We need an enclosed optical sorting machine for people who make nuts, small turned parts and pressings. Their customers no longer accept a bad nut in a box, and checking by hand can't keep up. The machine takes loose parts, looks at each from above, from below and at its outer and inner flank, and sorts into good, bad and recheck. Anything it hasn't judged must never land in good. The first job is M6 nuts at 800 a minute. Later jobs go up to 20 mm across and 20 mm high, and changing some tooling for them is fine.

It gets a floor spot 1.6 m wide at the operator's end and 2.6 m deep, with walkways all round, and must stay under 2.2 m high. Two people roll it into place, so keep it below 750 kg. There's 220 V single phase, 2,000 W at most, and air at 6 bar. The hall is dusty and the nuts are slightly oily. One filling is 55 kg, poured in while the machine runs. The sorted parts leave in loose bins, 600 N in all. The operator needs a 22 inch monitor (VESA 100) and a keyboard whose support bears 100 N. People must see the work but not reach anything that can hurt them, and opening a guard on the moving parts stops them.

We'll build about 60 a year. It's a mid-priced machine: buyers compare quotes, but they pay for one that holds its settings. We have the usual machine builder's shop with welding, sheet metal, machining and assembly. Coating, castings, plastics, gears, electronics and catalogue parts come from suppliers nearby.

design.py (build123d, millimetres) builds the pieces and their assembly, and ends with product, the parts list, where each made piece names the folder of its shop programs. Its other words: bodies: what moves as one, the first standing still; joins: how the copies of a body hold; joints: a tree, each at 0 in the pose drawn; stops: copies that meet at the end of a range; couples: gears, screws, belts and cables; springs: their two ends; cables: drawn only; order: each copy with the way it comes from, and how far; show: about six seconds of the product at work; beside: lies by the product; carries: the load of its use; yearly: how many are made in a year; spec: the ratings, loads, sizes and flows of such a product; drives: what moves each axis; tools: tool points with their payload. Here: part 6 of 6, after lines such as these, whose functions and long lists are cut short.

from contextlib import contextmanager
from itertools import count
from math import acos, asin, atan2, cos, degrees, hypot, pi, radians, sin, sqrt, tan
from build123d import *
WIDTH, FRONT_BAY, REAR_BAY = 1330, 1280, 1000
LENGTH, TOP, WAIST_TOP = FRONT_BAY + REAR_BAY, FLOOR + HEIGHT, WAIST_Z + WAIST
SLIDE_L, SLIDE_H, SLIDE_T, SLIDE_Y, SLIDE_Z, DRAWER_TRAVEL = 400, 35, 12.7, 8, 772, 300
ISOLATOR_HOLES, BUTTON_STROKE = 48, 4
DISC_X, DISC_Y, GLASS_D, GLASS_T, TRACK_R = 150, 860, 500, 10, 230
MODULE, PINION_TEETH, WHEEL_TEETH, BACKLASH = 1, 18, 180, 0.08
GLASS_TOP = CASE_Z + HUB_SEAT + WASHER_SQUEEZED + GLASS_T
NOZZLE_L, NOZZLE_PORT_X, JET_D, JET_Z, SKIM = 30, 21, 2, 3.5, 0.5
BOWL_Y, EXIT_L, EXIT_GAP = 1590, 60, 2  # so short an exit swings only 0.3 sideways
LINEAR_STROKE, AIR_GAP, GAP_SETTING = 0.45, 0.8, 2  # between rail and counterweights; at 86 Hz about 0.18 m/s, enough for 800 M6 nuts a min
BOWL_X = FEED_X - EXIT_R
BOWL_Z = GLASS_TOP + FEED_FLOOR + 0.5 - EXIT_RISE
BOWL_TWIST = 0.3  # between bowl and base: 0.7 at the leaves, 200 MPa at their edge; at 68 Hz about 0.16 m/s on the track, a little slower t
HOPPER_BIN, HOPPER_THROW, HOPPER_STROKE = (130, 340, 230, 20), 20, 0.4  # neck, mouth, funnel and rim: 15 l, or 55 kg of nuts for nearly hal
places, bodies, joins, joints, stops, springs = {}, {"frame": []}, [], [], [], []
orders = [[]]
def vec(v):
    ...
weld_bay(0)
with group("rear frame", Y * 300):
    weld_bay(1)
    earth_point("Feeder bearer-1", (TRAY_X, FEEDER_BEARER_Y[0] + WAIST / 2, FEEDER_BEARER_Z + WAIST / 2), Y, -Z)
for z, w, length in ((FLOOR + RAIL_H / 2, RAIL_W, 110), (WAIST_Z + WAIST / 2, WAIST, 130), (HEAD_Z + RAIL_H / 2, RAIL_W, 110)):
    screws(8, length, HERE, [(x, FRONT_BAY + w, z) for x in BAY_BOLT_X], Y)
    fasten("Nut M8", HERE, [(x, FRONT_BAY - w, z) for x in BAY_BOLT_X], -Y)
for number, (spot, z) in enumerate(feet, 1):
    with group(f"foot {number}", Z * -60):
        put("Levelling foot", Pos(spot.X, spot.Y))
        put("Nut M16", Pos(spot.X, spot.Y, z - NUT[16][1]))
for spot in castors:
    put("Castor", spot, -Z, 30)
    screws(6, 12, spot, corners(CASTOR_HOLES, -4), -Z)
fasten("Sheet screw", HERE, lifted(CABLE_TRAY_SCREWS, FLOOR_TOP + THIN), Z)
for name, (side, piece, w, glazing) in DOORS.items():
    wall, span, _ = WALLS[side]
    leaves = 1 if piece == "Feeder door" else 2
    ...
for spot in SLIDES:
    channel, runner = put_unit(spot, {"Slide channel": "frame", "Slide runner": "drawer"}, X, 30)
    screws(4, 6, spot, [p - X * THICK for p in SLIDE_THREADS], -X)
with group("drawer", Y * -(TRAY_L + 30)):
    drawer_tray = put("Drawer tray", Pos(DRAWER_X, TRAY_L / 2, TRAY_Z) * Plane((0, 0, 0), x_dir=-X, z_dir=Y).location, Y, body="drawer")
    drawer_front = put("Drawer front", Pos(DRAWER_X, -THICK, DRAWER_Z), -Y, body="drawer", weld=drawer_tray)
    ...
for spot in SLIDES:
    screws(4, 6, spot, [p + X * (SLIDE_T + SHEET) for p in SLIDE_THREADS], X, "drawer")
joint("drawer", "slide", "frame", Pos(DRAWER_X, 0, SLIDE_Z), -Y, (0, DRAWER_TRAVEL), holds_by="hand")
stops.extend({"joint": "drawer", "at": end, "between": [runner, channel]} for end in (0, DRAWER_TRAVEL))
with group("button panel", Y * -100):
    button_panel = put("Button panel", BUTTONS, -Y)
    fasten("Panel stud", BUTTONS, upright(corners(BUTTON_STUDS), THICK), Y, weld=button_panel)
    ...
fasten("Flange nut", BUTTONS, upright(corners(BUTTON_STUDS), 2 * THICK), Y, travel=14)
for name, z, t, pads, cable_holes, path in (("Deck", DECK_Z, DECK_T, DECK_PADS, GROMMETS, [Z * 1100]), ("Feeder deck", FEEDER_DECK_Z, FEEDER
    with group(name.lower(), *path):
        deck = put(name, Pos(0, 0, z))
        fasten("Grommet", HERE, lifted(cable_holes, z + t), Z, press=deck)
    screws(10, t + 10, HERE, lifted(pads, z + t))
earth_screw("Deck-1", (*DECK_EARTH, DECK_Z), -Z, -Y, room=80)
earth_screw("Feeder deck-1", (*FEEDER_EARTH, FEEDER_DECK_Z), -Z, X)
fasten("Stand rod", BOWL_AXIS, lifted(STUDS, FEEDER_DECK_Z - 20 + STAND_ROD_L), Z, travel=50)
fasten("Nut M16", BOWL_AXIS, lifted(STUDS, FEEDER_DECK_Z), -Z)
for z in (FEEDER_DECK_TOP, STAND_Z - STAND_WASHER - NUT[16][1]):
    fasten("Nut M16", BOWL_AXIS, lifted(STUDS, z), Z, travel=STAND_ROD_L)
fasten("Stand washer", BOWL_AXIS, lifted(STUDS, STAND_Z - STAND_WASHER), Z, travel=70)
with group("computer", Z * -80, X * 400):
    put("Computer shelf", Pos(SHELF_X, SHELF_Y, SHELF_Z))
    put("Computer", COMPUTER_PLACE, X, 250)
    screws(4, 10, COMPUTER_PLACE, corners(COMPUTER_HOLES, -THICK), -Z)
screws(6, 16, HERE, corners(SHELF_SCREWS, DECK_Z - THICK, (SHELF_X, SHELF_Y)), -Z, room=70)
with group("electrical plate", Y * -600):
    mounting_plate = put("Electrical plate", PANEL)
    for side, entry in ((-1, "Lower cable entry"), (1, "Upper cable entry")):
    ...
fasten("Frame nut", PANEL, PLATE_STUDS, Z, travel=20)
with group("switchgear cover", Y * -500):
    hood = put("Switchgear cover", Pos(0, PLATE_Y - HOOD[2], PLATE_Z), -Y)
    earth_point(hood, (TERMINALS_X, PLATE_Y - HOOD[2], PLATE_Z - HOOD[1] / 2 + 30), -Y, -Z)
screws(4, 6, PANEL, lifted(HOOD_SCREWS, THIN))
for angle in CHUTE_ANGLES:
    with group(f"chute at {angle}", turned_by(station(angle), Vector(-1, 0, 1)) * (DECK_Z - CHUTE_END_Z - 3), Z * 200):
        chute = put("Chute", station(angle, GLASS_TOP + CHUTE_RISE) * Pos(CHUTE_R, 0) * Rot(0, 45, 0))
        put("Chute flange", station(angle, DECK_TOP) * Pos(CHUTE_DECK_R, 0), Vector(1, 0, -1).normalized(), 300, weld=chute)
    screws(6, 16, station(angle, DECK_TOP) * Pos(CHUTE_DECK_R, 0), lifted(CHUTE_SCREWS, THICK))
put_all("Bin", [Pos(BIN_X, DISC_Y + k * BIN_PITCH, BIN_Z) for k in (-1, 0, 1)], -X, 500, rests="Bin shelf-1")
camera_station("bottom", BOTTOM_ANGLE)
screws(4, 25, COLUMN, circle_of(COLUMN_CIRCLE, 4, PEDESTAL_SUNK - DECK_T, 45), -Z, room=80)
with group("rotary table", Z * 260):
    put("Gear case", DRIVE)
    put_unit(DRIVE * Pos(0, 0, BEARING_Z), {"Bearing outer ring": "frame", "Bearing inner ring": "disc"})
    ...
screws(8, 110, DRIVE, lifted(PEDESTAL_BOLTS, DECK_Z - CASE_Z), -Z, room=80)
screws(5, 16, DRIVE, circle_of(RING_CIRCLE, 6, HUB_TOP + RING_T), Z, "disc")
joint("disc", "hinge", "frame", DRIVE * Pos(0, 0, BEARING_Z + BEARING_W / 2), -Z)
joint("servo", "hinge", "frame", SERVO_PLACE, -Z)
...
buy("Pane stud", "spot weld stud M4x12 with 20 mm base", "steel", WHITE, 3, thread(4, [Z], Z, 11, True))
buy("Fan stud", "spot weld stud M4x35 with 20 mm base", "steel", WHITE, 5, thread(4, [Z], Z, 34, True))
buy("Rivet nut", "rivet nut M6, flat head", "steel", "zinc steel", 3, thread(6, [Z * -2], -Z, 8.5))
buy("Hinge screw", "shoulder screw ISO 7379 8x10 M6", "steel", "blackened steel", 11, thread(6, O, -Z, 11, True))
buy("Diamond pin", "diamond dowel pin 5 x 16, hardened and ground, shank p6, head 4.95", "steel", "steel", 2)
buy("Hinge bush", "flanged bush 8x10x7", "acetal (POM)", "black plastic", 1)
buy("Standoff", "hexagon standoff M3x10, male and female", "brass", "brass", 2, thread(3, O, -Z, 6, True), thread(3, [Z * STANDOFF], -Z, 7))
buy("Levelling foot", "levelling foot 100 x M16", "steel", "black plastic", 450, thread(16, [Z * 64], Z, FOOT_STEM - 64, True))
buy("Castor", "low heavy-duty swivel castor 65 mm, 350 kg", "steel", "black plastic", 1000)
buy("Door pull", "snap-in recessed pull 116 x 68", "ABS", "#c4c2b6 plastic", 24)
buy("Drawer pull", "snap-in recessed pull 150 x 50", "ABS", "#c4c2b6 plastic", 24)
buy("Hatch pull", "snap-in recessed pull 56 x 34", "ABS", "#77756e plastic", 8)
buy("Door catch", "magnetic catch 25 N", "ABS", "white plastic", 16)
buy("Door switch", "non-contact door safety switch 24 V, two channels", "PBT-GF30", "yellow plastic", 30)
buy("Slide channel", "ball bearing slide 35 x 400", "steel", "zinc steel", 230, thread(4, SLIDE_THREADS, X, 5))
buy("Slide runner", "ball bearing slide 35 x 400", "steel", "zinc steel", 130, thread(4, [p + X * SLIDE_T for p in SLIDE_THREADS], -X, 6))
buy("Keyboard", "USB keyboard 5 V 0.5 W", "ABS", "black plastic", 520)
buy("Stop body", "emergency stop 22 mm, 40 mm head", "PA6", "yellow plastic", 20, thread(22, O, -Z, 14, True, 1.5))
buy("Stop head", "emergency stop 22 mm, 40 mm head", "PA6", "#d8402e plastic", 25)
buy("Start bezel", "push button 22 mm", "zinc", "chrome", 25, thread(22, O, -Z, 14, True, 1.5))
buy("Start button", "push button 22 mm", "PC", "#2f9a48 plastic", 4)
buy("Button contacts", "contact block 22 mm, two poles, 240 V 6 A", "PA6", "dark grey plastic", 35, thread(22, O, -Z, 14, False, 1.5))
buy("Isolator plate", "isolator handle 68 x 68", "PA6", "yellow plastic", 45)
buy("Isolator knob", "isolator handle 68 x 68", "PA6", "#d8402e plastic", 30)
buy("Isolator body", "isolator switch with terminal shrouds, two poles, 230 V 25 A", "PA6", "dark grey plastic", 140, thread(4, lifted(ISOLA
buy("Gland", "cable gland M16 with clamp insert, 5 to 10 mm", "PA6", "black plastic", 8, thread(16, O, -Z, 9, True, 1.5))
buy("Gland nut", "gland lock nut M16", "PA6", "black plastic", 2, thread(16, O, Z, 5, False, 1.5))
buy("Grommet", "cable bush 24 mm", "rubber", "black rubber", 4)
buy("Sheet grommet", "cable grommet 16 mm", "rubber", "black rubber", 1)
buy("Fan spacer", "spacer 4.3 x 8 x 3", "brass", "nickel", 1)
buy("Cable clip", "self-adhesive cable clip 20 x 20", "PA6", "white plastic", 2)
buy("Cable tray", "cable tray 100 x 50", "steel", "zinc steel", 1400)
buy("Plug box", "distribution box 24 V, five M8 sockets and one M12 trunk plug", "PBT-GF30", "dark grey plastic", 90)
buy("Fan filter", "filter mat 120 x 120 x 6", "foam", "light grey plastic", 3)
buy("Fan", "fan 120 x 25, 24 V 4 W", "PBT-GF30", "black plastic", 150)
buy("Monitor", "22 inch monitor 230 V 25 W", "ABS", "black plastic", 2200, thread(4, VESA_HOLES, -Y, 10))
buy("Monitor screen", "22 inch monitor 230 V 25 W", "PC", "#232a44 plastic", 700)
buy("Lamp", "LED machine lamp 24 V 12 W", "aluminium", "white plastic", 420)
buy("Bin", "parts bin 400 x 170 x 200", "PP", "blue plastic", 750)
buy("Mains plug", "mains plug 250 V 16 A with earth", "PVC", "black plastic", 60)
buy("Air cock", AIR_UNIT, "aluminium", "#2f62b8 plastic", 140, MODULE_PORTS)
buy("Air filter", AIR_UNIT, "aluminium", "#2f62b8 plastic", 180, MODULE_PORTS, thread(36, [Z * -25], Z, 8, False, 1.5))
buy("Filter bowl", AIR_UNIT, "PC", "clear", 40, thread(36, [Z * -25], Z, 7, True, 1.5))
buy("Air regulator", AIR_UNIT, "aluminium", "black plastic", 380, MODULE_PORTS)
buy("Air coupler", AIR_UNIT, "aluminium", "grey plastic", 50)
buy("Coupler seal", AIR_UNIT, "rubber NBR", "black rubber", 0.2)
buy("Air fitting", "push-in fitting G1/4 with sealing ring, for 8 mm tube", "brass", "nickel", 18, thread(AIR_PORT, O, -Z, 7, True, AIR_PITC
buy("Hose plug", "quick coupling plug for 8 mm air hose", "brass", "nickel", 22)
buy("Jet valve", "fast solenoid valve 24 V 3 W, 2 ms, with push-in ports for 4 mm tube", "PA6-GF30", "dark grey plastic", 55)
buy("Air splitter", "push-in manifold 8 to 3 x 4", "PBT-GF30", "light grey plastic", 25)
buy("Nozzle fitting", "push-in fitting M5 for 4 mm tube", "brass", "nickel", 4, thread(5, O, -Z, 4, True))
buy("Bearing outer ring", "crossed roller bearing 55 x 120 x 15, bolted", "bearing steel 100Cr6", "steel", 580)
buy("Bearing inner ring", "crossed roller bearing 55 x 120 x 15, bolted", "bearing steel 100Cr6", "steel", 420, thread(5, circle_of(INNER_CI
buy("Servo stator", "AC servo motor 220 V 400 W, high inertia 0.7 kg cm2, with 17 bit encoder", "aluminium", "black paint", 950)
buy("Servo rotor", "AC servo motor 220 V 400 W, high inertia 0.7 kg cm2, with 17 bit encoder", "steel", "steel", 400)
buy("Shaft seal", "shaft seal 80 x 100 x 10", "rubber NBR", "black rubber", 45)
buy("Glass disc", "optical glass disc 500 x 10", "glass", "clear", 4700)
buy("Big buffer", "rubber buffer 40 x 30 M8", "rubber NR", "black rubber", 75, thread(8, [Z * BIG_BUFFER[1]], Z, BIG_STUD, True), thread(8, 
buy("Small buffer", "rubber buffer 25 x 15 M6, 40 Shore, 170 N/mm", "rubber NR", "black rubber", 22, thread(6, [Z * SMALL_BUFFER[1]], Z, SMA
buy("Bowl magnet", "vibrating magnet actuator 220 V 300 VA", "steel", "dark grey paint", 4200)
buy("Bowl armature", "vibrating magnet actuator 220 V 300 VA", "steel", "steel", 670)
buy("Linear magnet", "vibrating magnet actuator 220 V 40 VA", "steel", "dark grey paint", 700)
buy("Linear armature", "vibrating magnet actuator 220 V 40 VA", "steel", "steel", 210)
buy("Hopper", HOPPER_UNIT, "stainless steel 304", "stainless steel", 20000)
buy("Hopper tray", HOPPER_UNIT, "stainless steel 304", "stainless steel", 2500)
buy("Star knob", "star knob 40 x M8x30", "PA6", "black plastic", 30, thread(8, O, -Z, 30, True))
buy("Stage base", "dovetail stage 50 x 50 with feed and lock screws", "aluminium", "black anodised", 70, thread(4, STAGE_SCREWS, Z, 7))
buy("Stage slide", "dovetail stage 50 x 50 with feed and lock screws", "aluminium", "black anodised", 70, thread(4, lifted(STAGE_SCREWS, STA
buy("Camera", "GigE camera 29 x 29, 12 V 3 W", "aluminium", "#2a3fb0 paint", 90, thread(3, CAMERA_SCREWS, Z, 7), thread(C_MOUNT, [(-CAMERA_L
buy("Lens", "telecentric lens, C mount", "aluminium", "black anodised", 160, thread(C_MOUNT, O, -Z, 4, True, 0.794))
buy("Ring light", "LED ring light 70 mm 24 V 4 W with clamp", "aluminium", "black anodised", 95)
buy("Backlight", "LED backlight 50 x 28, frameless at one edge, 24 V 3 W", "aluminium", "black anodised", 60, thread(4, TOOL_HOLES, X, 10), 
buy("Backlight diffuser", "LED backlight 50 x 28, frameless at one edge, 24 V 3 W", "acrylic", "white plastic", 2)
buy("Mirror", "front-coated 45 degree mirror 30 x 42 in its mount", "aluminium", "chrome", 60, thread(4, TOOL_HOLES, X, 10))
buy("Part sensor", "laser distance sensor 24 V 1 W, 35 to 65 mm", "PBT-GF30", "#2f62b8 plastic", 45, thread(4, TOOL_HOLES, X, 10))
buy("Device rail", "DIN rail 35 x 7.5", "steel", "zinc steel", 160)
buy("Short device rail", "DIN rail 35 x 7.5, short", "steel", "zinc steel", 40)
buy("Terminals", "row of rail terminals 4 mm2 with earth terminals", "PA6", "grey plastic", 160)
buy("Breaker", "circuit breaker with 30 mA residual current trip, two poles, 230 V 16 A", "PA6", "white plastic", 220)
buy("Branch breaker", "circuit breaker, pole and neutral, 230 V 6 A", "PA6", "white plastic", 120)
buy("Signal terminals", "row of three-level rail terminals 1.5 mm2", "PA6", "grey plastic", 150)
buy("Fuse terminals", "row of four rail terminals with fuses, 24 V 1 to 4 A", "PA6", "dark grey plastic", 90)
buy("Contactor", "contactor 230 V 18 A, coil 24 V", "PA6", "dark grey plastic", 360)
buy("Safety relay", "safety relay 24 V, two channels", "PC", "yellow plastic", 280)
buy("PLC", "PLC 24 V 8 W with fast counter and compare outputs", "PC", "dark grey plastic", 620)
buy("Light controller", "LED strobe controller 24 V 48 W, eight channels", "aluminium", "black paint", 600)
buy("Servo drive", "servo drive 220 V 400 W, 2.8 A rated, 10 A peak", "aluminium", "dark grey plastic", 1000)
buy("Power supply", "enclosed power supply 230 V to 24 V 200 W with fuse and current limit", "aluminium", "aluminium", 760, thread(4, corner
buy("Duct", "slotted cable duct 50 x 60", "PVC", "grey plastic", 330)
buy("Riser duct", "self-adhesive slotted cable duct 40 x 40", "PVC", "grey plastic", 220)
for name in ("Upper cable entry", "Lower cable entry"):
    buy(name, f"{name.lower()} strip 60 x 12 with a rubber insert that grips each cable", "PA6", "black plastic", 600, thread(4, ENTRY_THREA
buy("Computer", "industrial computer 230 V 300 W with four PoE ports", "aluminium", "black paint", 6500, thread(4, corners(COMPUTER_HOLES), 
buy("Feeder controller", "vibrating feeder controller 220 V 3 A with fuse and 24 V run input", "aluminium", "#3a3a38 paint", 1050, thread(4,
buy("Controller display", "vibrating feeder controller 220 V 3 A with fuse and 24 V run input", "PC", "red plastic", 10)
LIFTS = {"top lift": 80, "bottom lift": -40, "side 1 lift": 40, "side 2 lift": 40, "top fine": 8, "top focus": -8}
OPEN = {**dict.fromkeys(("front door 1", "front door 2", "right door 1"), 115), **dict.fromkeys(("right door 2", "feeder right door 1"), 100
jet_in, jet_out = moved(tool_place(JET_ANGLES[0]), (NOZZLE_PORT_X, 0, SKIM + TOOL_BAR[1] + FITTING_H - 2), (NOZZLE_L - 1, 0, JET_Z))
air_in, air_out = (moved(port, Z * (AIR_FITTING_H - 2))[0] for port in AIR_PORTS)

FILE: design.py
product = {
    "name": "Optical sorting machine",
    "yearly": 60,
    "pieces": pieces, "bodies": bodies, "joins": joins, "joints": joints, "stops": stops, "springs": springs, "cables": cables, "order": orders[0],
    "couples": [{"follows": "servo", "drive": "disc", "ratio": -WHEEL_TEETH / PINION_TEETH, "between": ["Pinion-1", "Gear wheel-1"]}],
    "drives": [
        {"joint": "disc", "by": ["Servo stator-1", "Servo rotor-1"], "rated": 12, "peak": 36, "speed": 180, "brake": False},
        {"joint": "bowl", "by": ["Bowl magnet-1", "Bowl armature-1"], "rated": 20, "peak": 30, "speed": 130, "brake": False},
        {"joint": "linear feeder", "by": ["Linear magnet-1", "Linear armature-1"], "rated": 60, "peak": 90, "speed": 250, "brake": False},
        {"joint": "hopper", "by": hopper_parts, "rated": 30, "peak": 45, "speed": 125, "brake": False}],
    "tools": [{"on": "Glass disc-1", "at": [DISC_X + TRACK_R, DISC_Y, GLASS_TOP], "payload_kg": 2}, {"on": "Bowl bottom-1", "at": [BOWL_X, BOWL_Y, BOWL_Z], "payload_kg": 6}],
    "carries": [{"on": ["Drawer tray-1"], "newtons": 100}, {"on": ["Bin shelf-1"], "newtons": 600}, {"on": ["Hopper-1"], "newtons": 550}],
    "beside": ["Mains plug-1"],
    "show": [
        {"move": {**OPEN, **LIFTS, "drawer": DRAWER_TRAVEL}, "seconds": 1.2},
        {"move": dict.fromkeys(LIFTS, 0), "seconds": 1},
        {"move": dict.fromkeys(OPEN, 0), "seconds": 0.7},
        {"move": {"start": BUTTON_STROKE}, "seconds": 0.2},
        *[{"light": True, "move": {"start": 0, "disc": SHOW_TURN * k / 8, "bowl": BOWL_TWIST * (-1) ** k, "linear feeder": LINEAR_STROKE * (-1) ** k, "hopper": HOPPER_STROKE * (-1) ** k}, "seconds": 0.3, "steady": True} for k in range(1, 9)],
        {"move": {"bowl": 0, "linear feeder": 0, "hopper": 0, **{f"part {k}": BLOWN for k in (1, 2, 3)}}, "seconds": 0.4},
        {"move": {"drawer": 0}, "seconds": 0.4}],
    "spec": {"size": [LENGTH, WIDTH, TOP], "grams": 620000,
             "volts": 220, "watts": 2000, "mates": [["Monitor bracket-1", "VESA 100"]],
             "flows": [{"of": "air", "bar": 6, "in": vec(air_in), "out": vec(air_out), "bore": 6}, {"of": "air", "bar": 6, "in": vec(jet_in), "out": vec(jet_out), "bore": JET_D}]},
}
